**Hand-over after the visit to the purchasing office of the state survey and dike authorities**

They want a hexacopter survey drone with a two-axis camera gimbal, to map dikes and river banks. It goes out as a framework tender for 120 aircraft a year. Their own workshops do the repairs, so every piece must be orderable as a spare and fitted with hand tools.

**Given**
- Camera: mirrorless, APS-C, 16-50 mm lens, 0.47 kg. The body is 122 mm wide and 66 mm high, with a 1/4-20 tripod thread.
- The vans have chargers for 22.2 V lithium packs.

**Needs**
- Take-off mass 5.0 kg with camera, since one person carries it along the dike.
- 27 minutes in the air, drawing 520 W in hover. The vans' charging supply is planned on that.
- The camera looks from the horizon to straight down. Looking down, it stays steady while the aircraft leans up to 25° any way. In level flight the landing gear stays out of that downward picture.
- Centimetre satellite position recorded for each exposure, and a compass kept away from the heavy currents.
- Packed without tools, camera and packs aboard, into a van compartment of 1,050 × 500 × 520 mm. The satellite antenna may be unscrewed by hand.
- Stands on a 1-in-3 dike slope. The lens stays at least 100 mm above the ground at any camera angle.
- Survives a landing at three times its weight, spread over the landing gear.
- Flies in 10 m/s wind and light drizzle.

**Cost**

The tender is scored largely on price. We need a works cost below 4,500 euros without the camera.

Processes and suppliers are open.

**Design reasoning**

**What the brief asks of the structure**

1. **Loads.** The parts add up to about 5.7 kg, an estimate still to be weighed, so I size for that and not for 5.0 kg.
   - Rotors: 5,000 rpm hovers 5.0 kg and 7,500 rpm is the top. Thrust goes with speed squared, so full thrust is 5.0 × 1.5² = 11.3 kg, or 18.4 N a rotor.
   - Landing: 3 × 5.7 × 9.81 = 168 N, or 84 N a leg.

**Staying in the air on 520 W**

2. **15-inch propellers on an 850 mm motor circle.** Neighbouring motors stand 425 mm apart, which leaves 44 mm between 381 mm discs. With 13-inch propellers the frame would shrink, but hover power goes about as one over diameter: 520 × 15/13 = 600 W.

3. **Direct-drive outrunners, 370 rpm a volt.** Hover needs 0.15 N m and full speed 0.15 × 1.5² = 0.34 N m. The motor gives 0.35 N m lasting and 0.55 N m peak. Each leans 2° about its arm, so that thrust helps to yaw: 8.2 N × sin 2° × 0.425 m = 0.12 N m, beside 0.15 N m of propeller drag.

4. **Two 22.2 V, 5.5 Ah packs in parallel.** With all motors at their 22 A peak, the aircraft draws about 135 A. One large pack would put all of it through a 90 A plug. Two packs share it at 68 A, each with its own XT90 and 80 A fuse.

**Folding into the van**

5. **Two fixed side arms, four folding arms.** A rigid frame would be about 2 × (368 + 30) = 796 mm deep, against 500 mm allowed. Four plug-in arms would put 12 motor contacts in the dirt. The side arms with their mounts span 909 mm and can stay fixed. The others swing 60° to lie parallel with them.

6. **Clips for the load, a pin for the lock.** A folding arm turns on a steel bush 60 mm from the centre and lies in an acetal clip at 112 mm. At full thrust the clip takes 18.4 × 365/52 = 129 N. Its jaws lie flat on plates 30 mm apart, so the plates carry the lift. A sprung pin with a 5° taper drops into the lower plate and takes up play. A finger pushes it up 5.4 mm.

7. **Legs that fold outward.** On fixed legs the compass mast would stand 553 mm high, over the 520 mm limit. The legs splay 16.5° and swing up flat. In a heavy landing the lock pin, 8.5 mm from the pivot, holds 84 × 100.4/8.5 = 990 N. It is therefore hardened, and hinge and fork are 7075 aluminium.

**Price against stiffness**

8. **Phenolic laminate for plates and tubes.** Carbon laminate would be several times stiffer, but it costs more and screens the radios. The cost aim decides for phenolic.
   - Arm, 25 × 1 mm: section modulus 435 mm³. Stress where it leaves the outer clamp is 18.4 × 317/435 = 13 MPa. At the edge of the hole for the mast's lead it peaks at about 3 × 18.4 × 229/435 = 29 MPa.
   - Deflection in hover, taking 7 GPa: 9.3 × 317³/(3 × 7,000 × 5,438) = 2.6 mm. Whether the tube bears this for its life isn't shown: the supplier has to give its bending strength, wet and under vibration. Softness is the price.

9. **Flat plates, sawn tubes, few moulds.** At 120 aircraft a year only the two blade hands and the foot get moulds. There are 720 blades of each hand and 480 feet a year. The dome is drawn from ASA sheet over a half sphere.

**Camera and ground**

10. **Both gimbal axes cross inside the camera, 176 mm above the ground.** With the camera slid fully forward and the zoom drawn in, as modelled, no point of the lens is more than about 58 mm from the crossing, so it clears the ground by 118 mm at any angle. The camera shifts 6 mm each way in its slot to find balance. Even 6 mm off, it needs 0.47 × 9.81 × 0.006 = 0.03 N m, against the motor's 0.15 N m lasting. In roll, camera body and grip give about 9 kg mm to one side and the pitch motor about 10 to the other.

11. **Skids 409 mm apart.** Straight down, with the camera slid fully back, the back of the lens is 176 mm above the ground. With a 23.5 mm sensor and 16 mm focal length, the picture reaches at most 176 × 11.75/16 = 129 mm to each side there. The feet begin at 190 mm.

12. **Payload on rails and rubber.** Four rubber rolls isolate the gimbal from the battery shelf. It slides off two 16 mm rails for service.

**Position, heading, heat and wet**

13. The satellite antenna stands on the dome's top. The camera's flash contact runs to the receiver's event input. The compass stands on a mast 196 mm from the centre, 163 mm above the arms.

14. The speed controllers lie under the dome on an aluminium plate. It closes the deck's windows, so its underside meets outside air there. A foam ring seals the dome's rim, and both boards are varnished, with their plugs masked.

**Leads**

15. Three phase leads run inside each arm, in the folding ones past bush and lock. The gimbal's 5 mm loom passes both plates in grommets and parts at a plug under the shelf. Behind the yoke it hangs in a slack loop for the roll.

**Making**

- Routed phenolic sheet: centre plates, hub plates and spacers, tray, gimbal plates, antenna bridge.
- Sawn phenolic tube: arms, legs, skids, rails, cross tubes, mast.
- Milled or turned 6061: clamps, motor mounts and caps, sockets, posts, mast fittings.
- Milled and turned 7075: leg hinges and forks.
- Turned stainless steel: bushes, plungers and pins.
- Milled acetal: arm clips.
- Sintered PA12: T-pieces and socket saddles.
- Moulded: PA6-GF30 blades, EPDM feet.
- Laser-cut: foam, rubber pad, cooling plate.
- Formed ASA sheet: dome. Coiled stainless wire: lock springs. Etched, assembled and varnished: power board, flight controller.
- Bought: motors, speed controllers, radios, packs, plugs, dampers, M3 fasteners.

**Assembly**

1. Fit standoffs, hangers, leg hinges and lower clamp halves to the lower plate.
2. Lay in the side arms, then bushes, lock pins, springs, folding arms and clips.
3. Close with the upper plate; fit mast, motors and legs.
4. Stack speed controllers, power board, flight controller and radios.
5. Hang tray, dampers, rails and gimbal; fit camera and dome.
6. Slide in the packs from behind, strap them, and fit the propellers. Connect the battery plugs last.

A propeller comes off with two screws, and a skid with two once a foot is pulled off. To change a folding arm, the dome, the board stack and the upper plate must come off.

**Check against the brief**

The model doesn't yet have the weight cut or the larger packs called for below: it still has the parts that add up to about 5.7 kg, and the 5.5 Ah packs.

- Take-off mass 5.0 kg: **missed**, about 5.7 kg. 0.7 kg must come out before release. The milled motor mounts, caps and leg fittings weigh only about 0.5 kg together, so other parts must give weight as well; a weight list has to show which, and the buyer is to be asked about any rest.
- Hover on 520 W: **missed**. 520 × (5.7/5.0)^1.5 = 633 W. It comes down with the weight; whether 5.0 kg hovers on 520 W is still to be measured.
- 27 minutes: **missed**. 244 Wh/633 W = 23 minutes to empty, about 20 with a reserve. At 5.0 kg it would be 28 to empty. With the same reserve, 27 minutes at 520 W take 234 × 23/20 = 269 Wh, so before release each pack must hold about 6.1 Ah at no more weight or size and still give 68 A.
- 22.2 V packs: met.
- Horizon to straight down, 25° lean: range met. Pitch runs from 20° up to 120° down, roll 30° each way. Steadiness is to be tested.
- Landing gear out of the picture: met in level flight, 129 mm against 190 mm.
- Lens clearance 100 mm: met with the zoom drawn in, 118 mm. How far it runs out in use isn't in the model and is to be measured; beyond about 23 mm the legs must be longer. The video aerials hang lower: 92 mm above the ground when level, about 54 mm at full roll.
- Packed size: **missed** for want of a cradle. The sizes fit, 944 × 453 × 461 mm, and about 501 mm high if the unpowered gimbal rolls to its stop. With the legs folded it would rest on its video aerials, so the van needs a cradle, which isn't designed yet. It has to carry the aircraft with the gimbal hanging free, and 520 − 501 = 19 mm of height is left for that. The folded side blades clear their neighbours' hubs and motors by only a few millimetres, so the fit is to be tried on the first aircraft.
- 1-in-3 slope, 18°: met by estimate. With the centre of gravity about 320 mm up, it tips at about 32°.
- Landing at three times weight: to be tested. The skid is worst: 42 × 185/166 = 47 MPa. A landing on one end doubles that and may break it, so the skid needs a thicker wall unless its tube is proved for 94 MPa.
- Wind 10 m/s: to be tested; full thrust is twice the weight.
- Drizzle: to be tested. The dome's rim passes 0.3 mm over four bolt heads, where a small gap stays, and the deck's middle is open to the gap between the plates. Motors and gimbal are open. If water does harm, the gaps at the bolt heads need sealant, and camera and gimbal a hood.
- Position and heading: provided for; accuracy to be tested.
- Spares and hand tools: met for screwed and clamped pieces, though changing an arm is slow. Missed for bonded ones: folding arms, legs, mast, battery shelf and cross tubes have to be supplied as bonded assemblies. The buyer is to be asked before the tender whether these will do as spares.
- Cost: not costed, so it isn't shown that 4,500 euros will do; pieces, bought units and working hours have to be priced before the tender. Phenolic laminate, flat plates, sawn tubes and only three moulds serve it.
- Weak spot: the soft arms may bend in step with the flight controller's corrections; to be tested first. If they do, they need a thicker wall or a stiffer laminate.

design.py (build123d, millimetres) builds the pieces and their assembly, and ends with product, the parts list, where each made piece names the folder of its shop programs. Its other words: bodies: what moves as one, the first standing still; joins: how the copies of a body hold; joints: a tree, each at 0 in the pose drawn; stops: copies that meet at the end of a range; springs: their two ends; cables: drawn only; order: each copy with the way it comes from, and how far; show: about six seconds of the product at work; yearly: how many are made in a year; spec: the ratings, loads, sizes and flows of such a product; drives: what moves each axis; tools: tool points with their payload; balances: it walks, flies, swims or balances. Part 1 of 4:

FILE: design.py
"""Six-rotor survey aircraft with folding arms, locking legs and a two-axis camera gimbal. The nose points to -y."""

import math
from functools import cache

from build123d import *


UP, DOWN = (Align.CENTER, Align.CENTER, Align.MIN), (Align.CENTER, Align.CENTER, Align.MAX)
BOTH = (1, -1)
M3, M3_CORE, M3_FREE, M3_PITCH = 3, 2.5, 3.4, 0.5
DOWEL_D, DOWEL_L, DOWEL_SEAT, DOWEL_HOLE = 2.5, 6, 2.48, 2.6  # an m6 dowel, tight in its clamp and free in the tube that it clocks
THIN_T, PLATE_T, THICK_T = 1.5, 2, 3
TUBE_D, TUBE_WALL, BOND = 25, 1, 0.1  # arms and legs; play of a bonded seat
LEAD_IN, INSIDE_R, SLIT, SLIP = 0.4, 2, 2, 0.1  # SLIP: play of a tube in its open clamp

# Landing gear
FOOT_D, FOOT_L, FOOT_END_D, FOOT_CAP, FOOT_GRIP = 29, 30, 21, 4, 0.4
SKID_D, SKID_L = 16, 445
LEG_X, LEG_L, LEG_SPLAY = 104, 353.5, 16.5
LEG_FOLD = 90 - LEG_SPLAY
TEE_D, TEE_H, TEE_FLOOR, TEE_L, TEE_BOSS_D, TEE_SLIT = 29, 34, 14, 52, 20.5, 1.2
TEE_SCREW_Y, TEE_SCREW_Z, TEE_LUG = 20.5, 12.5, 15
TEE_JAW_Y, TEE_PLAY, TEE_DRAIN = 16, 0.25, 3  # the jaws begin beyond the socket
FORK_D, FORK_EAR, FORK_SHOULDER, FORK_FLOOR = 24, 7, 12, 12
SLEEVE_D, SLEEVE_TOP, SLEEVE_END, SLEEVE_FLOOR = 27.5, 18.5, 49, 30
TONGUE_W, TONGUE_R, TONGUE_PLAY, HEEL_W, LIP_W, LIP_L = 10, 10, 0.2, 8, 4.2, 11
FLANGE_T, FLANGE_W, FLANGE_L, FLANGE_Z = 4.5, 9, 39, FORK_EAR + 0.1
TAIL_T, TAIL_L, TAIL_SCREW = 3, 22, 18  # the flange runs inboard to a second pair of screws
PIVOT_PIN_D, PIVOT_SEAT, PIVOT_HOLE = 4, 3.98, 4.05  # an m6 dowel, tight in the fork and free in the hinge
LOCK_D, LOCK_R, LOCK_TRAVEL = 5, 8.5, 6
LOCK_TAPER, LOCK_TAKE_UP, NOTCH_PLAY = 5, 1, 0.15  # the pin wedges on a flank too steep to push it out, and has room to follow wear
BUTTON_D, BUTTON_H, BUTTON_R, BUTTON_RING, LOCK_PIN_D, LOCK_L, LOCK_STUD = 8, 3, 5, 1.5, LOCK_D - 0.04, FORK_D + 0.4, 6.5
PLUNGER_HOLE, PLUNGER_GUIDE, PLUNGER_PLAY, PLUNGER_L, PLUNGER_NOSE, PLUNGER_CAP = 8, 5, 0.1, 20.5, (4.5, 2.2), 4.7
SPRING_PIN_D, SPRING_PIN_L, SPRING_PIN_WALL, SPRING_PIN_OUT = 2, 10, 0.4, 2.2  # ISO 8752, through the lock pin into the plunger
PLUNGER_TOP = LOCK_R + LOCK_PIN_D / 2
SPRING_FLOOR = SLEEVE_FLOOR - 2.5
SPRING_D, SPRING_WIRE, SPRING_L = 7.5, 0.6, SPRING_FLOOR - PLUNGER_TOP - PLUNGER_CAP
SPRING_FREE, SPRING_COILS = 16.5, 5

# Heights
HINGE_Z = FOOT_D / 2 + LEG_L * math.cos(math.radians(LEG_SPLAY))
LOWER_Z = HINGE_Z + FLANGE_Z + FLANGE_T  # underside of the lower plate
GAP = 30
ARM_Z = LOWER_Z + PLATE_T + GAP / 2
UPPER_Z = LOWER_Z + PLATE_T + GAP  # underside of the upper plate
DECK_Z = UPPER_Z + PLATE_T

# Centre frame and arms
MOTOR_R, ARM_STEP, MOTOR_TILT = 425, 60, 2  # each motor leans about its arm, so that its thrust adds to its yawing torque
PIVOT_R, CLIP_R = 60, 112
STOW_R, CATCH_R = CLIP_R - PIVOT_R, 38  # the stowing clip and the lock pin, from the pivot
PLATE_X, PLATE_Y, EAR_R = 114, 112, 121
CLAMP_X, CLAMP_T, CLAMP_BOLT, CLAMP_GAP, SIDE_ROOT = (48, LEG_X), 8, 16, 0.4, 42
CLIP_T, CLIP_WEB, CLIP_FLARE, CLIP_LIP, CLIP_POST, CLIP_BOLTS = 10, 1.5, 1.2, 7.5, 27.5, (16.6, 23.4)
CLIP_SPACER_D, CLIP_HOLE = 5, 5.1  # two spacers stand in each clip and take the screws' force
CATCH_D, CATCH_TAPER, CATCH_PROUD, CATCH_DOME, CATCH_SPARE, CATCH_SLOT = 6.5, 5, 3, 2.5, 0.4, 0.6  # a sprung pin in each folding arm wedges into the lower plate
CATCH_BODY_D, CATCH_L, CATCH_BORE, CATCH_FLOOR, CATCH_TRAVEL = 7.95, 19.4, 6.5, 2, CATCH_PROUD + PLATE_T + CATCH_SPARE  # heights from the lower plate
INSERT_HOLE, INSERT_BORE, INSERT_FLANGE_D, INSERT_FLANGE = 10, 8, 12, 2
INSERT_SEAT, INSERT_TOP, INSERT_FLOOR = (GAP - TUBE_D) / 2, (GAP + TUBE_D) / 2, CATCH_L + CATCH_TRAVEL
CATCH_SPRING_D, CATCH_SPRING_WIRE, CATCH_SPRING_L, CATCH_SPRING_FREE, CATCH_SPRING_COILS = 6, 0.5, INSERT_FLOOR - CATCH_FLOOR, 36, 12
CLIP_EYES = 4, [(10.4, s * 11.6) for s in BOTH]  # keep the clip's walls even
SOCKET_D, SOCKET_BACK, SOCKET_FRONT, SOCKET_FLOOR, SOCKET_MOUTH = 31, 12, 10, 9, 21
LINER_D, LINER_BORE, LINER_L = TUBE_D - 2 * TUBE_WALL - BOND, SOCKET_MOUTH, SOCKET_FLOOR + STOW_R + 8  # backs the tube from its root to beyond the clip
BUSH_HOLE, BUSH_D, BUSH_BORE, BUSH_FREE, WASHER_D, WASHER_T = 6, 5.95, 3.2, 6.2, 12, 0.5  # arms and blades turn on these bushes
SPIGOT_HOLE, SPIGOT_D, SPIGOT_SHORT = 4.5, 4.4, 0.1  # their ends stand in the plates
UPPER_OPENING, LOWER_OPENING = 54, 40
GROMMET_HOLE, GROMMET_BORE, GROMMET_D, GROMMET_FLANGE, LOOM_AT = 12, 8, 16, 2, (-68, 32)  # the gimbal's loom passes both plates
MARKER_L, MARKER_T = 104, 0.3

# Motor mount, about the motor's axis at the height of the tube's
MOUNT_IN, MOUNT_OUT, MOUNT_STOP, MOUNT_R, MOUNT_LEDGE, MOUNT_GAP = -69, -24, -29, 14, 7.5, 0.4
PINCH_X, PINCH_Y, PINCH_BOSS, PINCH_PANEL, PINCH_DEEP = (-63.5, -47, -30.5), 15.5, 3, 15, 10
PLATFORM_R, PLATFORM_TOP, PLATFORM_LOW, PLATFORM_NOSE, NOSE_W, PLATFORM_NECK = 20, 4, -1.5, 29.5, 18.7, 26
LOBE_R, LOBE_W, LOBE_BOSS, WIRE_SLOT, MOTOR_SEAT, SHAFT_ROOM = 26.5, 7, 1.5, 9, PLATFORM_LOW + 3, 10
GUARD_Z, GUARD_T, GUARD_W, GUARD_POST_D, GUARD_POST_X, GUARD_POST_Y = -10.5, 1.5, 20, 5, 25.5, 5.5
MOUNT_DOWEL_X = -55
TUBE_END = MOTOR_R + MOUNT_STOP
SIDE_TUBE_L, FOLDING_TUBE_L, LEG_TUBE_L = TUBE_END - SIDE_ROOT, TUBE_END - PIVOT_R + SOCKET_FLOOR, LEG_L - SLEEVE_FLOOR - TEE_FLOOR

# Motor and propeller
MOTOR_D, MOTOR_H, MOTOR_PCD, SHAFT_D, PROP_SCREW = 46, 32, 25, 4, 6  # four M3 on 25; 4 mm pilot with two M3 at 12
SKIRT_Z, RING_Z, RIM_Z, CONE_Z = 4.3, 9, 21.7, 24
STATOR_D, STATOR_BORE, STATOR_H, TEETH, MAGNETS = 40, 13, 10, 18, 24
BEARING_D, BEARING_W, BEARING_Z = 9, 4, (2, 18)  # 684
HUB_R, HUB_END_R, BLADE_PIVOT, SPACER_T, SPACER_L, SPACER_W = 10, 7, 18.5, 5, 21, 14
ROOT_W, ROOT_T, BLADE_FOLD = 15, SPACER_T - 2 * WASHER_T, 94
BLADE = [  # radius, chord, leading edge ahead, pitch angle, thickness, edge land, lift; 15 x 5.2 inch with an upturned tip
    (29, 14.6, 7.3, 0, 3.8, 3.4, 0), (35, 21, 8.5, 17, 3.7, 1.9, -1), (43, 30, 11.5, 24, 3.5, 1, -1), (54, 34, 13, 21, 3.2, 0.8, -0.6),
    (72, 33, 13, 16, 2.8, 0.8, -0.9), (96, 29, 11.5, 12.5, 2.3, 0.8, -1.4), (125, 24, 9.5, 9.5, 1.9, 0.8, -1.7), (152, 19, 7, 8, 1.6, 0.8, -1.7),
    (171, 15, 4.5, 7, 1.4, 0.8, -1.6), (183, 11.5, 2, 6.5, 1.3, 0.8, -1.3), (187.5, 9.5, 0.3, 6.5, 1.2, 0.8, -0.7), (190.5, 7, -1.5, 6.5, 1.1, 0.8, 0.4)]

# Dome, mast and avionics
DOME_R, DOME_T, DOME_SINK, DOME_RIM, DOME_SCREW_RISE = 106, 1, 5.5, 3.3, 9.5  # the sphere's centre lies DOME_SINK under the deck
DOME_SCATTER = 0.1  # of the formed wall
SEAL_R, SEAL_T, SEAL_EYE = (103, 108), 4.5, (11, 5.6)
COOLING_R, COOLING_T, COOLING_CLEAR = (44, 99), 0.5, 7.5
BRACKET_X, BRACKET_W, BRACKET_FOOT, BRACKET_H, BRACKET_SCREWS = (87, 100, 104), 8, 4.5, 16, (90.5, 97)
SMA_D, SMA_HOLE, SMA_PITCH, ANTENNA_GAP = 6.35, 6.5, 0.706, 3  # SMA, 1/4-36
JACK_SEAL_D, JACK_SEAL_T, JACK_SEAL_GAP = 8, 0.7, 0.6  # free and squeezed
MAST_X, MAST_D, MAST_BORE, MAST_SEAT, MAST_L = 196, 7, 5, TUBE_D / 2, 148.5
MAST_WIRE, LEAD_SLEEVE_BORE, LEAD_SLEEVE_L, LEAD_SLEEVE_IN = 5, 2.5, 10, 2  # guards the compass lead in the arm's wall
MAST_FOOT_W, MAST_FOOT_H, MAST_RING, MAST_EAR, MAST_SCREW_Y = 14, 24, 14.3, 6, 18.5
HEAD_D, HEAD_H, HEAD_BORE, HEAD_FLOOR, STEM_D, STEM_L, STEM_SEAT, LID_T, LID_SPIGOT = 34, 6, 30, 1.2, 9.5, 9, 7, 2, 1
HEAD_GROOVE = (3, 0.6, 0.3)  # height, width, depth
STACK, STACK_LOW, STACK_HIGH, DAMPER_D, DAMPER_H = 22.5, 12, 10, 11, 14  # M3 on a 45 mm square
POWER_D, POWER_T, CONTROL_W, CONTROL_R, CONTROL_T = 100, 2, 64, 3, 1.6
POWER_Z = DECK_Z + STACK_LOW
CONTROL_Z = POWER_Z + POWER_T + STACK_HIGH + DAMPER_H
BATTERY_PADS, BATTERY_HOLE, FEED_D = (5.5, 7), 4, 5  # plus in front and minus behind, for each pack; 10 AWG
ESC_PLUG_SIDE, SIGNAL_PLUG_SIDE, XT30_PITCH, XT30_OUT = -3.5, 7.7, 5, 6  # the sockets stand round the power board's rim, and face out
GIMBAL_PLUG, COMPASS_PLUG, STATUS_PLUG, LINK_Y = 150, 30, -30, POWER_D / 2 - 4.5  # three bearings from +x
RADIO_PLUG_X = 14  # on the flight controller
LOOM_D, LOOM_PLUG_AT, LOOM_SOCKET_L, LOOM_PLUG_L = 5, (-60, 66), 35, 20
LOOM_FLEX, LOOM_LOOP_Y, LOOM_ENTRY = 4.5, 84, (-44, -8)  # bends in diameters, rear reach and end (x, z) of its slack loop behind the yoke
LOOM_PLUG_D, LOOM_PITCH, LOOM_HOLE, LOOM_NECK, LOOM_MOUTH, LOOM_NUT_T, LOOM_RING = 9, 0.5, 9.2, 8, 6.5, 2, 3.5  # an M9 x 0.5 panel socket in the shelf
ESC_L, ESC_W, ESC_H, ESC_R = 35, 20, 8, (50, 64)  # inner end on the side arms and on the others
BRIDGE_POST, BRIDGE_H, RADIO_X = (62, 22), 50, 44
STATUS = (38, 24, 16)

# Battery tray and payload rails
ROOF_DROP, TRAY_POST, POST_L, POST_D, POST_THREAD = 18, (52, 26), 56.5, 5, 6.5
PACK, PACK_Y = (43, 150, 46), 12
ROOF_W, SHELF_W, STRAP_W, STRAP_T = 116, 98, 25, 1.5
GUIDE_L, GUIDE_H, GUIDE_TAB, GUIDE_PLAY, GUIDE_Y, STOP_X = 24, 8, 14, 0.3, (-14, 68), 27  # two beside each pack, and one ahead of it as its stop
HANGER_AT, HANGER_W, HANGER_FOOT, HANGER_STEM, HANGER_SCREW = (29.5, -16), 26, 9, 6, 5.5
HANGER_ARCH, HANGER_LIFT, HANGER_SPACER_D = 19.6, 4, 5
ROLL_AT, ROLL_D, ROLL_L, DROP_POST, DROP_L, DROP_D = (61, 46), 18, 12, (50.5, 39), 27, 6
BALANCE, BALANCE_Y, PLUG_PAD_T = (6, 16, 24), 58, 1  # it lies behind the rear post, so that the packs slide straight out
XT90_W, XT90_T, XT90_PITCH, XT90_PIN, XT90_DEEP, XT90_SOCKET_L, XT90_PLUG_L, XT90_GROOVE = 21, 10, 11, 4.5, 11, 33, 22, 17  # XT90, each half with its sheath
SOCKET_X, FUSE, FUSE_Y = 30, (10, 30, 8), 30  # on the roof, behind the hangers
SADDLE_W, SADDLE_L, SADDLE_T, SADDLE_SCREW, SADDLE_PILOT = 34, 10, 2, 13.8, 2.3
CUSHION, CUSHION_RAMP = (44, 14.5, 20), 20  # squeezed 28 % by the packs
RAIL_X, RAIL_D, RAIL_RING, RAIL_CLAMP_T, RAIL_CLAMP_Y, RAIL_SCREW_X, RAIL_BEAM = 30, 16, 9.5, 8, 36, 17.5, 4
ROOF_Z = LOWER_Z - ROOF_DROP - THIN_T
SHELF_TOP = ROOF_Z - POST_L
RAIL_PLATE_Z = SHELF_TOP + ROLL_D - DROP_L - PLATE_T
RAIL_Z = RAIL_PLATE_Z - RAIL_RING

# Gimbal; heights from its two axes
GIMBAL_DROP, PITCH_Y, YOKE_REACH = 92.5, -40, 64
GIMBAL_Z = RAIL_Z - GIMBAL_DROP
DRIVE_D, DRIVE_L, DRIVE_BASE, DRIVE_PCD, DRIVE_OUT_PCD = 47, 19, 6, 25, 20
DRIVE_BEARING, DRIVE_BEARING_Z, DRIVE_TUBE_D = (8, 16, 4), (2.2, 11.2), 18.5  # 688
YOKE_Y = PITCH_Y + YOKE_REACH
HANGER_Y = YOKE_Y + THICK_T + DRIVE_L
RAIL_FROM, RAIL_TO = -RAIL_CLAMP_Y - RAIL_CLAMP_T, HANGER_Y + THICK_T + RAIL_CLAMP_T + 3
TAB_W, TAB_L, TAB_SCREW = 25, 17.5, (8.5, 12.5)
CHEEK_X, IDLER_GAP = (-99, 95), 4  # inner faces
ARM_X = (CHEEK_X[0] - THICK_T - IDLER_GAP, CHEEK_X[1] + THICK_T + DRIVE_L)  # inner faces
YOKE_TOP, YOKE_LOW, YOKE_CROWN, YOKE_ARM_R, CHEEK_R = 41, -27, 7, 24, 24
BLOCK, BLOCK_L, BLOCK_BACK, BLOCK_SIDE = 8, 60, 24, 14  # screws each side of the block's middle
BLOCK_Z = (YOKE_TOP + YOKE_LOW) / 2
ROLL_RANGE, PITCH_RANGE, STOP_SPARE, ROLL_STOP_R, PITCH_STOP_R, STOP_PLAY = (-30, 30), (-20, 120), 3, 29, 19.5, 0.6
PITCH_STOP_AT = 90 + sum(PITCH_RANGE) / 2  # so that the cheek's slot lies over the axis, out of the way of the load
CROSS_D, CROSS_Y, CROSS_Z, CROSS_RING, CROSS_CLAMP_T, CROSS_CLAMP_X, CROSS_SCREW_Y = 12, 20, -34, 7.5, 6, (-88.5, 46.5), 10
PLUG_D, PLUG_L, PLUG_FLANGE_D, PLUG_FLANGE = CROSS_D - 2 * TUBE_WALL - BOND, 10, CROSS_D - 0.2, 1
CROSS_L = CHEEK_X[1] - CHEEK_X[0] - 2 * PLUG_FLANGE
IDLER_D, IDLER_T, IDLER_BOSS, IDLER_MOUTH, IDLER_COLLAR, IDLER_STUD = 31, 3, 12, 7.5, 5.5, 8
IDLER_SEAT, IDLER_JOURNAL = BEARING_D + 0.03, SHAFT_D - 0.03  # a 684 bearing, set in retaining compound of low strength
IDLER_SPIGOT, IDLER_TIP = IDLER_BOSS - 0.06, IDLER_GAP - IDLER_T + BEARING_W + 0.5
CAMERA_SHELF_X, CAMERA_SHELF_W, PAD_T = (-93, 89), 64, 4
CAMERA_SHELF_Z = CROSS_Z + CROSS_RING
CAMERA_Z = CAMERA_SHELF_Z + PLATE_T + PAD_T
CAMERA_X, CAMERA_Y, CAMERA_H, LENS_D, LENS_L, LENS_Z = (-81, 41), (-6, 22), 66, 64, 31, 32.5
TRIPOD_D, TRIPOD_PITCH, TRIPOD_Y, CAMERA_SHIFT = 6.35, 1.27, 4, 6  # 1/4-20 UNC
EYELET_D, EYELET_HOLE, EYELET_T, EYELET_OUT, EYELET_Z, LENS_RIBS = 7, 3.2, 1.2, 4.5, 55.5, 60
AERIAL = (18, 2.5, 71)

# The six rotors, from +x round to the left: hub angle, and how far each blade stands off the hub's line
ROTORS = {"right": (98, -1, -11), "rear right": (-10, 0, 0), "rear left": (10, 0, 0), "left": (80, 2, 14), "front left": (-23, 5, -5), "front right": (29, 4, -4)}
SENSES = [1, -1] * 3  # neighbours turn opposite ways
FOLDING = {1: -1, 2: 1, 4: -1, 5: 1}  # arm, and its sense of folding about z


def turned(angle, along, aside=0):
    """A point on the line at that angle from +x, moved to the left of it."""
    c, s = math.cos(math.radians(angle)), math.sin(math.radians(angle))
    return along * c - aside * s, along * s + aside * c


def four(x, y):
    return [(sx * x, sy * y) for sx in BOTH for sy in BOTH]


def circle_of(diameter, count=4, first=45):
    return [turned(first + 360 * k / count, diameter / 2) for k in range(count)]


def mirrored(half):
    """An outline from its right half."""
    return [*half, *[(-x, y) for x, y in reversed(half)]]


def rounded(points, radius):
    with BuildSketch() as shape:
        Polygon(*points, align=None)
        fillet(shape.vertices(), radius)
    return shape.sketch


def blended(circles):
    """The outline that wraps circles (x, y, radius), given counter-clockwise."""
    touch = []
    for (x0, y0, r0), (x1, y1, r1) in zip(circles, circles[1:] + circles[:1]):
        out = math.degrees(math.atan2(y1 - y0, x1 - x0) - math.acos((r0 - r1) / math.hypot(x1 - x0, y1 - y0)))
        touch += [Vector(x0, y0) + Vector(turned(out, r0)), Vector(x1, y1) + Vector(turned(out, r1))]
    with BuildSketch() as shape:
        Polygon(*[(p.X, p.Y) for p in touch], align=None)
        for x, y, r in circles:
            with Locations((x, y)):
                Circle(r)
    return shape.sketch


def hollow_corners(sketch):
    """The corners of an outline that a cutter leaves round."""
    face, found = sketch.faces()[0], []
    for corner in sketch.vertices():
        ways = [edge.tangent_at(end) * (1 - 2 * end) for edge in face.edges() for end in (0, 1) if (edge.position_at(end) - Vector(corner)).length < 1e-4]
        if (between := ways[0] + ways[1]).length > 0.3 and not face.is_inside(Vector(corner) + between.normalized() * 0.05):
            found.append(corner)
    return found


def turned_part(profile):
    """A solid of revolution about z from its (radius, z) outline."""
    with BuildPart() as part:
        with BuildSketch(Plane.XZ):
            Polygon(*profile, align=None)
        revolve(axis=Axis.Z)
    return part.part


def tube(diameter, bore, length, holes=()):
    """Along z from 0. holes: z, diameter, and the angles from +x at which they pass the wall."""
    with BuildPart() as part:
        with BuildSketch():
            Circle(diameter / 2)
            Circle(bore / 2, mode=Mode.SUBTRACT)
        extrude(amount=length)
        for z, hole, angles in holes:
            with Locations(*[Plane((0, 0, z), z_dir=(*turned(angle, 1), 0)) for angle in angles]):
                Cylinder(hole / 2, diameter, align=UP, mode=Mode.SUBTRACT)
    return part.part


def bush_profile(length, plate):
    """A pivot between two plates: it sets their gap from z = 0, and its spigots end just inside them."""
    r, spigot, out = BUSH_D / 2, SPIGOT_D / 2, plate - SPIGOT_SHORT
    end = [(BUSH_BORE / 2, -out), (spigot - 0.3, -out), (spigot, 0.3 - out), (spigot, 0), (r - 0.2, 0), (r, 0.2)]
    return end + [(radius, length - z) for radius, z in reversed(end)]


def eased_bore(diameter, length):
    """The room for a tube, about z = 0, with a lead-in at both ends."""
    r, half = diameter / 2, length / 2
    return turned_part([(0, -half), (r + LEAD_IN, -half), (r, LEAD_IN - half), (r, half - LEAD_IN), (r + LEAD_IN, half), (0, half)])


def routed(outline, thickness, holes, windows=()):
    """A laminate plate on z = 0. holes: diameter, and its places."""
    with BuildPart() as plate:
        extrude(outline, amount=thickness, dir=(0, 0, 1))
        for window in windows:
            extrude(window, amount=thickness, dir=(0, 0, 1), mode=Mode.SUBTRACT)
        for diameter, places in holes.items():
            with Locations(*places):
                Hole(diameter / 2)
    return plate.part


def slot(start, end, width):
    with BuildSketch() as shape:
        SlotCenterPoint((Vector(start) + Vector(end)) / 2, end, width)
    return shape.sketch


def stop_slot(radius, pin, first, last):
    with BuildSketch() as shape:
        SlotArc(Edge.make_circle(radius, start_angle=first - STOP_SPARE, end_angle=last + STOP_SPARE), pin + STOP_PLAY)
    return shape.sketch


# ---------------------------------------------------------------- centre frame

STACK_POSTS = four(STACK, STACK)
PIVOTS = four(*turned(ARM_STEP, PIVOT_R))
CLAMP_BOLTS = [four(x, CLAMP_BOLT) for x in CLAMP_X]
CLIP_SPACERS = [p for t in CLIP_BOLTS for p in four(*turned(ARM_STEP, CLIP_R, t)) + four(PIVOTS[0][0] + STOW_R, PIVOTS[0][1] - t)]
TAIL_SPACERS = four(LEG_X - TAIL_SCREW, CLAMP_BOLT)
NUTTED_BOLTS = PIVOTS + CLAMP_BOLTS[0]
ROOF_HANGERS = [(s * HANGER_AT[0], HANGER_AT[1]) for s in BOTH]
BRACKET_HOLES = [(s * x, 0) for s in BOTH for x in BRACKET_SCREWS]


def centre_plate(opening, holes, windows):
    """Twelve-sided, with an ear under each arm clip."""
    quarter = [(PLATE_X, 26), (98, 62), turned(ARM_STEP, EAR_R, -20), turned(ARM_STEP, EAR_R, 31), (22, PLATE_Y)]
    outline = rounded(mirrored([(x, -y) for x, y in reversed(quarter)] + quarter), 4)
    nose = [rounded([(x, s * y) for x, y in mirrored([(8, 46), (24, 81)])], 4) for s in BOTH]
    screws = CLAMP_BOLTS[0] + CLAMP_BOLTS[1] + CLIP_SPACERS + TAIL_SPACERS + STACK_POSTS + holes
    return routed(outline, PLATE_T, {M3_FREE: screws, SPIGOT_HOLE: PIVOTS, GROMMET_HOLE: [LOOM_AT], opening: [(0, 0)]}, [*nose, *windows])


def make_lower_plate():
    """Each lock pin has one slot for the open arm and one for the folded arm; they are long toward the pivot."""
    ends = [[Vector(PIVOTS[0]) + Vector(turned(angle, CATCH_R + s * CATCH_SLOT / 2)) for s in BOTH] for angle in (0, ARM_STEP)]
    catches = [slot(*places, CATCH_D) for a, b in ends for places in zip(four(a.X, a.Y), four(b.X, b.Y))]
    return centre_plate(LOWER_OPENING, four(*TRAY_POST) + ROOF_HANGERS, catches + [slot((s * 63, 0), (s * 71, 0), 16) for s in BOTH])


def make_upper_plate():
    """The cooling plate shuts its windows."""
    corners = [rounded([(sx * x, sy * y) for x, y in [(46, 46), (87, 46), (60, 78)]], 4) for sx in BOTH for sy in BOTH]
    return centre_plate(UPPER_OPENING, four(*BRIDGE_POST) + BRACKET_HOLES, corners)


def make_arm_clamp():
    """One half of a side arm's clamp: the tube runs along z, and the plate lies on +y."""
    with BuildPart() as clamp:
        with BuildSketch() as face:
            with Locations((0, CLAMP_GAP / 2)):
                Rectangle(FLANGE_L, (GAP - CLAMP_GAP) / 2, align=(Align.CENTER, Align.MIN))
            Circle(TUBE_D / 2, mode=Mode.SUBTRACT)
            fillet(face.vertices().group_by(Axis.Y)[0], 0.5)
        extrude(amount=CLAMP_T / 2, both=True)
        with Locations(Plane.XZ):
            with Locations(*[(s * CLAMP_BOLT, 0) for s in BOTH]):
                Hole(M3_FREE / 2, GAP)
            Hole(DOWEL_SEAT / 2, GAP)
    return clamp.part


def make_arm_clip():
    """The tube runs along z and swings in from -x. Both jaws lie flat on the plates, which carry the rotor's lift."""
    seat, cell = (TUBE_D + SLIP) / 2, CLIP_BOLTS[1] - CLIP_BOLTS[0] - CLIP_WEB
    mouth = [(0, seat), (-CLIP_LIP / 2, seat), (-CLIP_LIP, seat + CLIP_FLARE)]
    with BuildPart() as clip:
        with BuildSketch():
            with Locations((-CLIP_LIP, 0)):
                Rectangle(CLIP_LIP + CLIP_POST, GAP, align=(Align.MIN, Align.CENTER))
            Circle(seat, mode=Mode.SUBTRACT)
            Polygon(*mouth, *[(x, -y) for x, y in reversed(mouth)], align=None, mode=Mode.SUBTRACT)
            with Locations(*[(t, 0) for t in CLIP_BOLTS]):  # each spacer stands in a cell between two webs
                RectangleRounded(cell, GAP - 2 * CLIP_WEB, 1.6, mode=Mode.SUBTRACT)
            with Locations(*CLIP_EYES[1]):
                Circle(CLIP_EYES[0] / 2, mode=Mode.SUBTRACT)
        extrude(amount=CLIP_T / 2, both=True)
        with Locations(Plane.XZ):
            with Locations(*[(t, 0) for t in CLIP_BOLTS]):
                Hole(CLIP_HOLE / 2, GAP)
    return clip.part


def catch_nose(z):
    """The lock pin's tapered nose at that height over the lower plate."""
    return CATCH_D / 2 + z * math.tan(math.radians(CATCH_TAPER)), z


CATCH_TIP = -PLATE_T - CATCH_PROUD
CATCH_DOME_R = (catch_nose(CATCH_TIP + CATCH_DOME)[0] ** 2 + CATCH_DOME ** 2) / (2 * CATCH_DOME)


def make_arm_lock_pin():
    """A cup for its spring; the nose seats in the plate at z = 0, and a finger pushes its dome up from below."""
    r, bore, dome = CATCH_BODY_D / 2, CATCH_BORE / 2, catch_nose(CATCH_TIP + CATCH_DOME)
    with BuildPart() as pin:
        with BuildSketch(Plane.XZ):
            with BuildLine():
                Polyline(dome, catch_nose(CATCH_SPARE), (r, CATCH_SPARE), (r, CATCH_L - 0.3), (r - 0.3, CATCH_L), (bore, CATCH_L), (bore, CATCH_FLOOR), (0, CATCH_FLOOR), (0, CATCH_TIP))
                RadiusArc((0, CATCH_TIP), dome, -CATCH_DOME_R)
            make_face()
        revolve(axis=Axis.Z)
    return pin.part


def make_arm_lock_insert():
    """Guides the lock pin; bonded across tube and liner, with its flange under the tube."""
    r, bore, flange, low = (INSERT_HOLE - BOND) / 2, INSERT_BORE / 2, INSERT_FLANGE_D / 2, INSERT_SEAT - INSERT_FLANGE
    return turned_part([(0, INSERT_FLOOR), (bore, INSERT_FLOOR), (bore, low + LEAD_IN), (bore + LEAD_IN, low), (flange, low), (flange, INSERT_SEAT), (r, INSERT_SEAT), (r, INSERT_TOP - LEAD_IN), (r - LEAD_IN, INSERT_TOP), (0, INSERT_TOP)])


def make_arm_lock_spring():
    return tube(CATCH_SPRING_D, CATCH_SPRING_D - 2 * CATCH_SPRING_WIRE, CATCH_SPRING_L)


SOCKET_PROFILE = [(SOCKET_MOUTH / 2, -SOCKET_FLOOR), (SOCKET_MOUTH / 2, 1 - SOCKET_BACK), (SOCKET_MOUTH / 2 + 1, -SOCKET_BACK), (SOCKET_D / 2 - 1, -SOCKET_BACK), (SOCKET_D / 2, 1 - SOCKET_BACK),
                  (SOCKET_D / 2, SOCKET_FRONT - 1), (SOCKET_D / 2 - 1, SOCKET_FRONT), ((TUBE_D + BOND) / 2 + LEAD_IN, SOCKET_FRONT), ((TUBE_D + BOND) / 2, SOCKET_FRONT - LEAD_IN), ((TUBE_D + BOND) / 2, -SOCKET_FLOOR)]


def make_root_socket():
    """The tube runs along z; the pivot lies along x, between two flats."""
    with BuildPart() as socket:
        add(turned_part(SOCKET_PROFILE))
        Box(GAP - 2 * WASHER_T, 2 * GAP, 2 * GAP, mode=Mode.INTERSECT)
        with Locations(Plane.YZ):
            Hole(BUSH_HOLE / 2, GAP)
    return socket.part


def make_pivot_bush():
    return turned_part(bush_profile(GAP, PLATE_T))


THROUGH, LEANING = (0, 180), (MOTOR_TILT, 180 - MOTOR_TILT)  # the motor mount's dowel finds the upper of two holes: turned over, a tube leans its motor the other way
ROOT_HOLES = [(SOCKET_FLOOR, BUSH_FREE, THROUGH), (SOCKET_FLOOR + CATCH_R, INSERT_HOLE, THROUGH)]
FOLDING_TUBE_HOLES = [*ROOT_HOLES, (FOLDING_TUBE_L + MOUNT_DOWEL_X - MOUNT_STOP, DOWEL_HOLE, LEANING)]
SIDE_TUBE_HOLES = [(CLAMP_X[0] - SIDE_ROOT, DOWEL_HOLE, THROUGH), (MAST_X - SIDE_ROOT, MAST_WIRE, (0,)), (SIDE_TUBE_L + MOUNT_DOWEL_X - MOUNT_STOP, DOWEL_HOLE, LEANING)]


def make_tube_liner():
    """It stops with the tube on the socket's floor, z = 0."""
    with BuildPart() as liner:
        add(tube(LINER_D, LINER_BORE, LINER_L, ROOT_HOLES))
        chamfer([edge for edge in liner.edges().filter_by(GeomType.CIRCLE) if edge.radius > LINER_BORE / 2 + 0.1], LEAD_IN)
    return liner.part


def make_side_arm_tube():
    """The large hole takes the mast's lead; in the other arm it points down as a drain"""
    return tube(TUBE_D, TUBE_D - 2 * TUBE_WALL, SIDE_TUBE_L, SIDE_TUBE_HOLES)


def make_folding_arm_tube():
    return tube(TUBE_D, TUBE_D - 2 * TUBE_WALL, FOLDING_TUBE_L, FOLDING_TUBE_HOLES)


# ---------------------------------------------------------------- motor mounts and propellers

PINCH_SCREWS = [(x, s * PINCH_Y) for x in PINCH_X for s in BOTH]
GUARD_POSTS = [(GUARD_POST_X, s * GUARD_POST_Y) for s in BOTH]
AIR_HOLES = 8, [turned(angle, 14) for angle in (-90, 0, 90)]


def mount_plan():
    """The clamp from above: a rib for each outer pinch screw, and a panel for the middle one."""
    with BuildSketch() as plan:
        with Locations(((MOUNT_IN + MOUNT_OUT) / 2, 0)):
            Rectangle(MOUNT_OUT - MOUNT_IN, 2 * MOUNT_R)
        for x, width in zip(PINCH_X, (2 * PINCH_BOSS + 1, PINCH_PANEL, 2 * PINCH_BOSS + 1)):
            with Locations((x, 0)):
                RectangleRounded(width, 2 * (PINCH_Y + PINCH_BOSS), PINCH_BOSS - 0.5)
        fillet(hollow_corners(plan.sketch_local), 1.6)
    return plan.sketch


def make_motor_mount():
    """Upper half of the tube clamp, with the motor's platform. The arm comes from -x."""
    with BuildPart() as mount:
        with BuildSketch(Plane.XY.offset(PLATFORM_LOW)) as platform:
            Circle(PLATFORM_R)
            for angle in (45, -45):
                SlotCenterToCenter(2 * LOBE_R, LOBE_W, rotation=angle)
            with Locations((PLATFORM_NOSE / 2, 0)):
                RectangleRounded(PLATFORM_NOSE, NOSE_W, 3.5)
            with Locations((MOUNT_OUT / 2, 0)):
                Rectangle(-MOUNT_OUT, PLATFORM_NECK)
            fillet(hollow_corners(platform.sketch_local), 1.6)
        extrude(amount=PLATFORM_TOP - PLATFORM_LOW)
        with Locations(*[(*p, PLATFORM_TOP) for p in circle_of(2 * LOBE_R)]):
            Cylinder(LOBE_W / 2 - 0.5, LOBE_BOSS, align=UP)
        extrude(Pos(0, 0, MOUNT_GAP) * mount_plan(), amount=MOUNT_LEDGE - MOUNT_GAP)
        with BuildSketch(Plane.YZ.offset(MOUNT_IN)):
            Circle(MOUNT_R)
            with Locations((0, MOUNT_LEDGE)):
                Rectangle(GAP, GAP, align=(Align.CENTER, Align.MAX), mode=Mode.SUBTRACT)
        extrude(amount=MOUNT_OUT - MOUNT_IN)
        add(turned_part(MOUNT_BORE).rotate(Axis.Y, 90), mode=Mode.SUBTRACT)
        with BuildSketch(Plane.XY.offset(PLATFORM_TOP)):  # way for the motor's leads
            with Locations((MOUNT_STOP - INSIDE_R, 0)):
                RectangleRounded(12, WIRE_SLOT, INSIDE_R, align=(Align.MIN, Align.CENTER))
        extrude(amount=MOUNT_R, mode=Mode.SUBTRACT)
        with Locations(*PINCH_SCREWS, *GUARD_POSTS):
            Hole(M3_FREE / 2, GAP)
        with Locations((MOUNT_DOWEL_X, 0)):
            Hole(DOWEL_SEAT / 2, GAP)
        with Locations(*circle_of(2 * LOBE_R)):
            Hole(M3_CORE / 2, GAP)
        with Locations(*AIR_HOLES[1]):  # cooling air
            Hole(AIR_HOLES[0] / 2, GAP)
        Hole(SHAFT_ROOM / 2, GAP)  # room for the shaft's end
        with Locations(Plane.XY.offset(PLATFORM_LOW).rotated((180, 0, 0))):
            with Locations(*circle_of(MOTOR_PCD)):
                CounterBoreHole(M3_FREE / 2, 3, MOTOR_SEAT - PLATFORM_LOW)
    return mount.part


MOUNT_BORE = [(0, MOUNT_IN), (TUBE_D / 2 + LEAD_IN, MOUNT_IN), (TUBE_D / 2, MOUNT_IN + LEAD_IN), (TUBE_D / 2, MOUNT_STOP), (0, MOUNT_STOP)]


def make_mount_cap():
    """Lower half of the clamp. Its guard runs out under the platform and is screwed to it as a tie."""
    with BuildPart() as cap:
        extrude(Pos(0, 0, -MOUNT_R) * mount_plan(), amount=MOUNT_R - MOUNT_GAP)
        with BuildSketch(Plane.XY.offset(GUARD_Z)):
            Polygon((MOUNT_OUT, -GUARD_W / 2), (GUARD_POST_X, -GUARD_POST_Y - GUARD_POST_D / 2), (GUARD_POST_X, GUARD_POST_Y + GUARD_POST_D / 2), (MOUNT_OUT, GUARD_W / 2), align=None)
            with Locations((GUARD_POST_X, 0)):
                SlotCenterToCenter(2 * GUARD_POST_Y, GUARD_POST_D + 1, rotation=90)
            SlotCenterToCenter(26, 9, mode=Mode.SUBTRACT)
        extrude(amount=GUARD_T)
        with Locations(*[(*p, GUARD_Z) for p in GUARD_POSTS]):
            Cylinder(GUARD_POST_D / 2, PLATFORM_LOW - GUARD_Z, align=UP)
            Hole(M3 / 2, GAP)
        add(turned_part(MOUNT_BORE).rotate(Axis.Y, 90), mode=Mode.SUBTRACT)
        with Locations(Plane.YZ.offset(MOUNT_STOP)):
            Cylinder(-GUARD_Z - GUARD_T, MOUNT_OUT - MOUNT_STOP, align=UP, mode=Mode.SUBTRACT)
        with Locations(*[(*p, -MOUNT_GAP) for p in PINCH_SCREWS]):
            CounterBoreHole(M3_CORE / 2, M3 / 2, PINCH_DEEP)
    return cap.part


HUB_SCREWS = [(s * PROP_SCREW, 0) for s in BOTH]
BLADE_PIVOTS = [(s * BLADE_PIVOT, 0) for s in BOTH]


def make_hub_plate():
    outline = blended([(BLADE_PIVOT, 0, HUB_END_R), (0, 0, HUB_R), (-BLADE_PIVOT, 0, HUB_END_R), (0, 0, HUB_R)])
    return routed(outline, THIN_T, {BUSH_BORE: HUB_SCREWS, SPIGOT_HOLE: BLADE_PIVOTS, SHAFT_D + BOND: [(0, 0)]})


def make_hub_spacer():
    """Its corners stop the folded blades."""
    outline = rounded([(SPACER_L / 2, -SPACER_W / 2), (SPACER_L / 2, SPACER_W / 2), (0, HUB_R - 0.5), (-SPACER_L / 2, SPACER_W / 2), (-SPACER_L / 2, -SPACER_W / 2), (0, 0.5 - HUB_R)], 0.5)
    return routed(outline, SPACER_T, {BUSH_BORE: HUB_SCREWS, SHAFT_D + BOND: [(0, 0)]})


def make_blade_bush():
    return turned_part(bush_profile(SPACER_T, THIN_T))


def blade_section(hand, radius, chord, ahead, pitch, thick, land, lift):
    """A cambered section with a narrow land at each edge for the mould's parting."""
    wide, high = turned(pitch, chord)
    camber = 0.03 * chord * (pitch > 0)
    stations = (0, 0.07, 0.2, 0.4, 0.6, 0.8, 1)
    skin = lambda u, side: (radius - BLADE_PIVOT, hand * (ahead - u * wide), lift + high * (0.5 - u) + 4 * camber * u * (1 - u) + side * (land + (thick - land) * 2.6 * math.sqrt(u) * (1 - u)) / 2)
    with BuildLine() as outline:
        Spline(*[skin(u, 1) for u in stations])
        Line(skin(1, 1), skin(1, -1))
        Spline(*[skin(u, -1) for u in reversed(stations)])
        Line(skin(0, -1), skin(0, 1))
    return Face(Wire(outline.edges()))


def blade(hand):
    """About its pivot, pointing to +x; hand 1 turns counter-clockwise from above."""
    with BuildPart() as part:
        loft([blade_section(hand, *row) for row in BLADE])
        with BuildSketch():
            Circle(ROOT_W / 2)
            Rectangle(BLADE[0][0] - BLADE_PIVOT, ROOT_W, align=(Align.MIN, Align.CENTER))
            Circle(BUSH_FREE / 2, mode=Mode.SUBTRACT)
        extrude(amount=ROOT_T / 2, both=True)
    return part.part


def make_propeller_blade_ccw():
    return blade(1)


def make_propeller_blade_cw():
    return blade(-1)


# ---------------------------------------------------------------- landing gear


def make_leg_hinge():
    """About the pivot, which lies along y; +x is outboard. In the tapered notch the pin wedges the standing leg against the heel; a plain notch holds it flat."""
    top, widening = FLANGE_Z + FLANGE_T, math.sin(math.radians(LOCK_TAPER))
    ramp = [(TAIL_L - 2 * TAIL_SCREW, top - TAIL_T), (-FLANGE_W / 2, FLANGE_Z)]
    standing = [turned(LEG_SPLAY, x, -z) for x, z in [(2 - HEEL_W, 0), (-HEEL_W, FORK_FLOOR), (0, FORK_FLOOR), (0, LIP_L), (LIP_W, LIP_L)]]
    notch = blended([(*turned(LEG_SPLAY, -NOTCH_PLAY, -LOCK_R - k), LOCK_D / 2 + NOTCH_PLAY + k * widening) for k in (-LOCK_TAKE_UP, LOCK_TRAVEL)])
    with BuildPart() as hinge:
        with BuildSketch(Plane.XZ) as tongue:
            Polygon(*ramp, *standing, (TONGUE_R, 1 - LOCK_D), (TONGUE_R, LOCK_D - 1), (FLANGE_W / 2, FLANGE_Z), (0, top), align=None)
            fillet([corner for corner in hollow_corners(tongue.sketch_local) if corner.Y > 0], 2.2)
            add(notch, mode=Mode.SUBTRACT)
            with Locations((LOCK_R, 0)):
                SlotCenterToCenter(2 * LOCK_TAKE_UP, LOCK_D, mode=Mode.SUBTRACT)
                Rectangle(LOCK_TRAVEL, LOCK_D, align=(Align.MIN, Align.CENTER), mode=Mode.SUBTRACT)
            Circle(PIVOT_HOLE / 2, mode=Mode.SUBTRACT)
        extrude(amount=TONGUE_W / 2, both=True)
        with BuildSketch(Plane.XZ):
            Polygon((FLANGE_W / 2, FLANGE_Z), (FLANGE_W / 2, top), (-TAIL_L, top), (-TAIL_L, top - TAIL_T), *ramp, align=None)
        extrude(amount=FLANGE_L / 2, both=True)
        for x, diameter in ((0, M3), (-TAIL_SCREW, M3_FREE)):
            with Locations(*[(x, s * CLAMP_BOLT) for s in BOTH]):
                Hole(diameter / 2, GAP)
    return hinge.part


FORK_PROFILE = [(0, FORK_EAR), (FORK_D / 2, FORK_EAR), (FORK_D / 2, -SLEEVE_TOP), (SLEEVE_D / 2, -SLEEVE_TOP - 1.5), (SLEEVE_D / 2, 0.3 - SLEEVE_END), (SLEEVE_D / 2 - 0.3, -SLEEVE_END),
                ((TUBE_D + BOND) / 2 + LEAD_IN, -SLEEVE_END), ((TUBE_D + BOND) / 2, LEAD_IN - SLEEVE_END), ((TUBE_D + BOND) / 2, -SLEEVE_FLOOR), (0, -SLEEVE_FLOOR)]


def make_leg_fork():
    """About the pivot; the leg points to -z."""
    with BuildPart() as fork:
        add(turned_part(FORK_PROFILE))
        with BuildSketch(Plane.XZ) as ears:
            Circle(FORK_EAR)
            Rectangle(2 * FORK_EAR, FORK_SHOULDER, align=(Align.CENTER, Align.MAX))
            with Locations((0, -FORK_SHOULDER)):
                Rectangle(2 * FORK_D, SLEEVE_END, align=(Align.CENTER, Align.MAX))
            fillet(hollow_corners(ears.sketch_local), 4.2)
            Circle(PIVOT_SEAT / 2, mode=Mode.SUBTRACT)
            with Locations((0, (LOCK_TAKE_UP - LOCK_TRAVEL) / 2 - LOCK_R)):
                SlotCenterToCenter(LOCK_TAKE_UP + LOCK_TRAVEL, LOCK_D, rotation=90, mode=Mode.SUBTRACT)
        extrude(amount=FORK_D, both=True, mode=Mode.INTERSECT)
        with Locations((0, 0, -FORK_FLOOR)):
            Box(2 * FORK_D, TONGUE_W + TONGUE_PLAY, FORK_D, align=UP, mode=Mode.SUBTRACT)
        with Locations((0, 0, -SPRING_FLOOR)):
            Cylinder(PLUNGER_HOLE / 2, FORK_D, align=UP, mode=Mode.SUBTRACT)
            Cylinder(PLUNGER_GUIDE / 2, FORK_D, align=DOWN, mode=Mode.SUBTRACT)
    return fork.part


def make_lock_pin():
    """The button stands on z = 0; a ring and a lock nut on the stud are the second button."""
    r, stud = LOCK_PIN_D / 2, -LOCK_L - LOCK_STUD
    with BuildPart() as pin:
        with BuildSketch(Plane.XZ):
            with BuildLine():
                Polyline((0, BUTTON_H), (0, stud), (M3 / 2 - 0.4, stud), (M3 / 2, stud + 0.4), (M3 / 2, -LOCK_L), (r, -LOCK_L), (r, 0), (BUTTON_D / 2, 0), (BUTTON_D / 2, 1))
                RadiusArc((BUTTON_D / 2, 1), (0, BUTTON_H), -BUTTON_R)
            make_face()
        revolve(axis=Axis.Z)
        with Locations(Plane((0, 0, -LOCK_L / 2), z_dir=(0, 1, 0))):
            Hole(SPRING_PIN_D / 2, LOCK_D)
    return pin.part


PLUNGER_DRILL = LOCK_R - SPRING_PIN_OUT + SPRING_PIN_L + 1 - PLUNGER_TOP


def make_lock_plunger():
    """Pinned square to the lock pin, which lies on z = 0. Collar and stem run far apart, so that one finger can't cock it."""
    collar, stem, nose, shoulder, hole = (PLUNGER_HOLE - PLUNGER_PLAY) / 2, (PLUNGER_GUIDE - PLUNGER_PLAY) / 2, PLUNGER_NOSE[0] / 2, -PLUNGER_NOSE[1], SPRING_PIN_D / 2
    return turned_part([(0, -PLUNGER_DRILL), (hole, -PLUNGER_DRILL), (hole, 0), (nose, 0), (nose, shoulder), (collar, shoulder), (collar, 0.3 - PLUNGER_CAP), (collar - 0.3, -PLUNGER_CAP), (stem, -PLUNGER_CAP),
                        (stem, LEAD_IN - PLUNGER_L), (stem - LEAD_IN, -PLUNGER_L), (0, -PLUNGER_L)])


def make_lock_spring():
    return tube(SPRING_D, SPRING_D - 2 * SPRING_WIRE, SPRING_L)


def make_leg_tube():
    return tube(TUBE_D, TUBE_D - 2 * TUBE_WALL, LEG_TUBE_L)


def make_skid():
    return tube(SKID_D, SKID_D - 2 * TUBE_WALL, SKID_L)


def make_t_piece():
    """About the skid, which runs along y; +x is outboard. The leg is bonded in a closed socket; at each end a screw draws a jaw of its own onto the skid."""
    seat = (TUBE_D + TEE_PLAY) / 2
    with BuildPart() as tee:
        add(turned_part([(0, 0), (TEE_BOSS_D / 2 - 1, 0), (TEE_D / 2, TEE_FLOOR - 1), (TEE_D / 2, TEE_H - 0.6), (TEE_D / 2 - 0.6, TEE_H), (0, TEE_H)]))
        Cylinder(TEE_BOSS_D / 2, TEE_L, rotation=(90, 0, 0))
        extrude(Plane.YZ * rounded(mirrored([(TEE_L / 2 - 1, 0), (TEE_L / 2 - 1, TEE_SCREW_Z + 3), (TEE_D / 2 - 1, TEE_H - 3)]), 1), amount=4.5, both=True)
        with Locations(*[(0, s * TEE_SCREW_Y, TEE_SCREW_Z) for s in BOTH]):
            Cylinder(4, TEE_LUG, rotation=(0, 90, 0))
        for low, high in ((TEE_H - 9, TEE_H - 1), (TEE_FLOOR - 6, TEE_H - 14)):  # stiffening lugs on the outboard side
            with Locations((0, 0, low)):
                Box(TEE_D / 2 + 1.3, 8, high - low, align=(Align.MIN, Align.CENTER, Align.MIN))
        add(turned_part([(0, TEE_FLOOR), (seat, TEE_FLOOR), (seat, TEE_H - 0.6), (seat + 0.6, TEE_H), (0, TEE_H)]), mode=Mode.SUBTRACT)
        add(eased_bore(SKID_D + TEE_PLAY, TEE_L).rotate(Axis.X, 90), mode=Mode.SUBTRACT)
        with Locations((0, 0, TEE_FLOOR - 1)):
            Cylinder(TEE_DRAIN / 2, TEE_D, rotation=(0, -90, 0), align=UP, mode=Mode.SUBTRACT)
        with BuildSketch(Plane.XY.offset(-SKID_D / 4)):  # each jaw is slit from the outboard half and from the socket
            for s in BOTH:
                with Locations((TEE_SLIT / 2, s * (TEE_JAW_Y - TEE_SLIT / 2))):
                    Rectangle(TEE_D, TEE_SLIT, align=(Align.MAX, Align.CENTER))
                with Locations((0, s * (TEE_JAW_Y + TEE_L / 2) / 2)):
                    Rectangle(TEE_SLIT, TEE_L / 2 - TEE_JAW_Y)
        extrude(amount=TEE_H + SKID_D, mode=Mode.SUBTRACT)
        with Locations(*[(0, s * TEE_SCREW_Y, TEE_SCREW_Z) for s in BOTH]):
            Cylinder(M3_FREE / 2, TEE_D, rotation=(0, 90, 0), mode=Mode.SUBTRACT)
    return tee.part

def make_foot():
    """A ribbed rubber cap; the skid's end lies on z = 0 and the skid runs to -z."""
    r, low = FOOT_D / 2, FOOT_CAP - FOOT_L
    with BuildPart() as foot:
        with BuildSketch(Plane.XZ) as section:
            Polygon((0, 0), ((SKID_D - FOOT_GRIP) / 2, 0), ((SKID_D - FOOT_GRIP) / 2, low + 1), (SKID_D / 2 + 0.8, low), (FOOT_END_D / 2, low), (r, low + 5), (r, FOOT_CAP - 5), (FOOT_END_D / 2, FOOT_CAP), (0, FOOT_CAP), align=None)
            fillet(section.vertices().group_by(Axis.X)[-1], 4)
            with Locations(*[(r + 0.4, FOOT_CAP - FOOT_L * k / 3) for k in (1, 2)]):
                Circle(1.4, mode=Mode.SUBTRACT)
        revolve(axis=Axis.Z)
    return foot.part


# ---------------------------------------------------------------- dome and mast

DOME_SCREW_WAYS = [Vector(s * math.cos(math.radians(DOME_SCREW_RISE)), 0, math.sin(math.radians(DOME_SCREW_RISE))) for s in BOTH]
BRACKET_FACE = Plane(DOME_SCREW_WAYS[0] * (DOME_R - DOME_T - 0.15) - Vector(0, 0, DOME_SINK), z_dir=DOME_SCREW_WAYS[0])


def make_dome():
    """About the centre of its sphere."""
    with BuildPart() as dome:
        Sphere(DOME_R, rotation=(0, 0, 90))
        Sphere(DOME_R - DOME_T, rotation=(0, 0, 90), mode=Mode.SUBTRACT)
        split(bisect_by=Plane.XY.offset(DOME_SINK + DOME_RIM))
        Cylinder(SMA_HOLE / 2, 2 * DOME_R, align=UP, mode=Mode.SUBTRACT)
        with Locations(*[Plane((0, 0, 0), z_dir=way) for way in DOME_SCREW_WAYS]):
            Cylinder(M3_FREE / 2, 2 * DOME_R, align=UP, mode=Mode.SUBTRACT)
    return dome.part


def make_dome_seal():
    """A closed ring, squeezed a quarter by the rim, with an eye round each bolt head. The dome breathes through the middle of the deck."""
    with BuildPart() as seal:
        with BuildSketch():
            Circle(SEAL_R[1])
            Circle(SEAL_R[0], mode=Mode.SUBTRACT)
            with Locations(*CLAMP_BOLTS[1]):
                Circle(SEAL_EYE[0] / 2)
                Circle(SEAL_EYE[1] / 2, mode=Mode.SUBTRACT)
        extrude(amount=SEAL_T)
    return seal.part


def make_cooling_plate():
    """Spreads the speed controllers' heat over the deck, whose underside lies in the open air"""
    heads = [p for p in NUTTED_BOLTS + CLIP_SPACERS + TAIL_SPACERS + four(*BRIDGE_POST) if math.hypot(*p) < COOLING_R[1]]
    with BuildPart() as plate:
        with BuildSketch():
            Circle(COOLING_R[1])
            Circle(COOLING_R[0], mode=Mode.SUBTRACT)
            with Locations(*heads):
                Circle(COOLING_CLEAR / 2, mode=Mode.SUBTRACT)
            with Locations(LOOM_AT):
                Circle(GROMMET_D / 2 + 1, mode=Mode.SUBTRACT)
            with Locations(*[(s * COOLING_R[1], 0) for s in BOTH]):
                RectangleRounded(2 * (COOLING_R[1] - BRACKET_X[0] + 1), BRACKET_W + 2, 1, mode=Mode.SUBTRACT)
        extrude(amount=COOLING_T)
    return plate.part


def make_dome_bracket():
    """It stands on the deck, z = 0, and reaches over the seal; its face leans with the dome."""
    inner, back, outer = BRACKET_X
    with BuildPart() as bracket:
        with BuildSketch(Plane.XZ) as side:
            Polygon((inner, 0), (outer - 1.5, 0), (outer - 1.5, SEAL_T), (outer, SEAL_T + 2.5), (outer, BRACKET_H), (back - 1, BRACKET_H), (back, BRACKET_FOOT), (inner, BRACKET_FOOT), align=None)
            fillet(hollow_corners(side.sketch_local), 1.6)
        extrude(amount=BRACKET_W / 2, both=True)
        split(bisect_by=BRACKET_FACE, keep=Keep.BOTTOM)
        with Locations(*[(x, 0, BRACKET_FOOT + 0.5) for x in BRACKET_SCREWS], BRACKET_FACE):
            Hole(M3 / 2, BRACKET_FOOT + 1)
    return bracket.part


def make_mast_foot():
    """A slit ring on the arm, which runs along z; the mast stands on +y and the ears point to +x."""
    with BuildPart() as foot:
        with BuildSketch() as face:
            Circle(MAST_RING)
            Rectangle(MAST_D + 4, MAST_FOOT_H, align=(Align.CENTER, Align.MIN))
            Rectangle(MAST_SCREW_Y + 4, 2 * MAST_EAR, align=(Align.MIN, Align.CENTER))
            fillet(hollow_corners(face.sketch_local), 2.1)
            Rectangle(GAP, SLIT, align=(Align.MIN, Align.CENTER), mode=Mode.SUBTRACT)
        extrude(amount=MAST_FOOT_W / 2, both=True)
        add(eased_bore(TUBE_D + SLIP, MAST_FOOT_W), mode=Mode.SUBTRACT)
        with Locations(Plane((0, MAST_FOOT_H, 0), z_dir=(0, 1, 0))):
            Hole((MAST_D + BOND) / 2, MAST_FOOT_H)
        with Locations(Plane((MAST_SCREW_Y, MAST_EAR, 0), z_dir=(0, 1, 0))):
            CounterBoreHole(M3 / 2, M3_FREE / 2, MAST_EAR, 2 * MAST_EAR)
    return foot.part


def make_mast_rod():
    return tube(MAST_D, MAST_BORE, MAST_L)


def make_mast_head():
    """A cup for the compass, whose heading is calibrated on the finished aircraft; its underside is z = 0."""
    r, seat, (groove, wide, deep) = HEAD_D / 2, (MAST_D + BOND) / 2, HEAD_GROOVE
    return turned_part([(MAST_BORE / 2, HEAD_FLOOR), (MAST_BORE / 2, STEM_SEAT - STEM_L), (seat, STEM_SEAT - STEM_L), (seat, -STEM_L), (STEM_D / 2 - 0.3, -STEM_L), (STEM_D / 2, 0.3 - STEM_L), (STEM_D / 2, 0),
                        (r - LEAD_IN, 0), (r, LEAD_IN), (r, groove), (r - deep, groove), (r - deep, groove + wide), (r, groove + wide),
                        (r, HEAD_H), (HEAD_BORE / 2 + LEAD_IN, HEAD_H), (HEAD_BORE / 2, HEAD_H - LEAD_IN), (HEAD_BORE / 2, HEAD_FLOOR)])


def make_mast_lid():
    r, spigot = HEAD_D / 2, (HEAD_BORE - BOND) / 2
    return turned_part([(0, -LID_SPIGOT), (spigot - 0.3, -LID_SPIGOT), (spigot, 0.3 - LID_SPIGOT), (spigot, 0), (r, 0), (r, LID_T - LEAD_IN), (r - LEAD_IN, LID_T), (0, LID_T)])


def make_antenna_bridge():
    """Carries the receivers over the flight controller"""
    with BuildSketch() as outline:
        RectangleRounded(2 * BRIDGE_POST[0] + 10, 2 * BRIDGE_POST[1] + 10, 5)
    return routed(outline.sketch, THIN_T, {M3_FREE: four(*BRIDGE_POST)}, [slot((x, -12), (x, 12), 10) for x in (-RADIO_X, -10, 10, RADIO_X)])


def make_power_board():
    with BuildPart() as board:
        Cylinder(POWER_D / 2, POWER_T, align=UP)
        with Locations(*STACK_POSTS):
            Hole(BUSH_BORE / 2)
        with Locations(*four(*BATTERY_PADS)):
            Hole(BATTERY_HOLE / 2)
    return board.part


def make_flight_controller():
    with BuildPart() as board:
        with BuildSketch():
            RectangleRounded(CONTROL_W, CONTROL_W, CONTROL_R)
        extrude(amount=CONTROL_T)
        with Locations(*STACK_POSTS):
            Hole(BUSH_BORE / 2)
    return board.part


# ---------------------------------------------------------------- battery tray and rails

PACK_FRONT, PACK_BACK = PACK_Y - PACK[1] / 2, PACK_Y + PACK[1] / 2
TRAY_FRONT, TRAY_BACK, STOP_FRONT = PACK_FRONT + 1, PACK_BACK - 1, PACK_FRONT - PLATE_T - 3
HANGER_FEET = [(x + s * HANGER_SCREW, y) for x, y in ROOF_HANGERS for s in BOTH]
RAIL_SCREWS = four(RAIL_SCREW_X, RAIL_CLAMP_Y)
SADDLES = [(s * SOCKET_X, TRAY_BACK - XT90_GROOVE) for s in BOTH]
SADDLE_SCREWS = [(x + s * SADDLE_SCREW, y) for x, y in SADDLES for s in BOTH]
GUIDES = [(s * (PACK[0] + GUIDE_PLAY + PLATE_T / 2), y, 90) for s in BOTH for y in GUIDE_Y] + [(s * STOP_X, PACK_FRONT - PLATE_T / 2, 0) for s in BOTH]  # x, y, angle


def make_tray_roof():
    """Its rear corners are cut back, for a finger to reach the arms' lock pins."""
    side = SOCKET_X + SADDLE_W / 2 + 1.5
    outline = rounded(mirrored([(22, TRAY_FRONT), (ROOF_W / 2, -34), (ROOF_W / 2, 32), (side, 44), (side, TRAY_BACK - 12), (SOCKET_X + XT90_W / 2, TRAY_BACK)]), 5)
    windows = [rounded([(s * x, y) for x, y in corners], 3) for s in BOTH for corners in ([(42, -14), (55, -14), (55, 14), (42, 14)], [(14, -26), (14, -53), (22, -53), (42, -34), (42, -26)])]
    return routed(outline, THIN_T, {M3_FREE: four(*TRAY_POST) + HANGER_FEET + SADDLE_SCREWS}, windows)
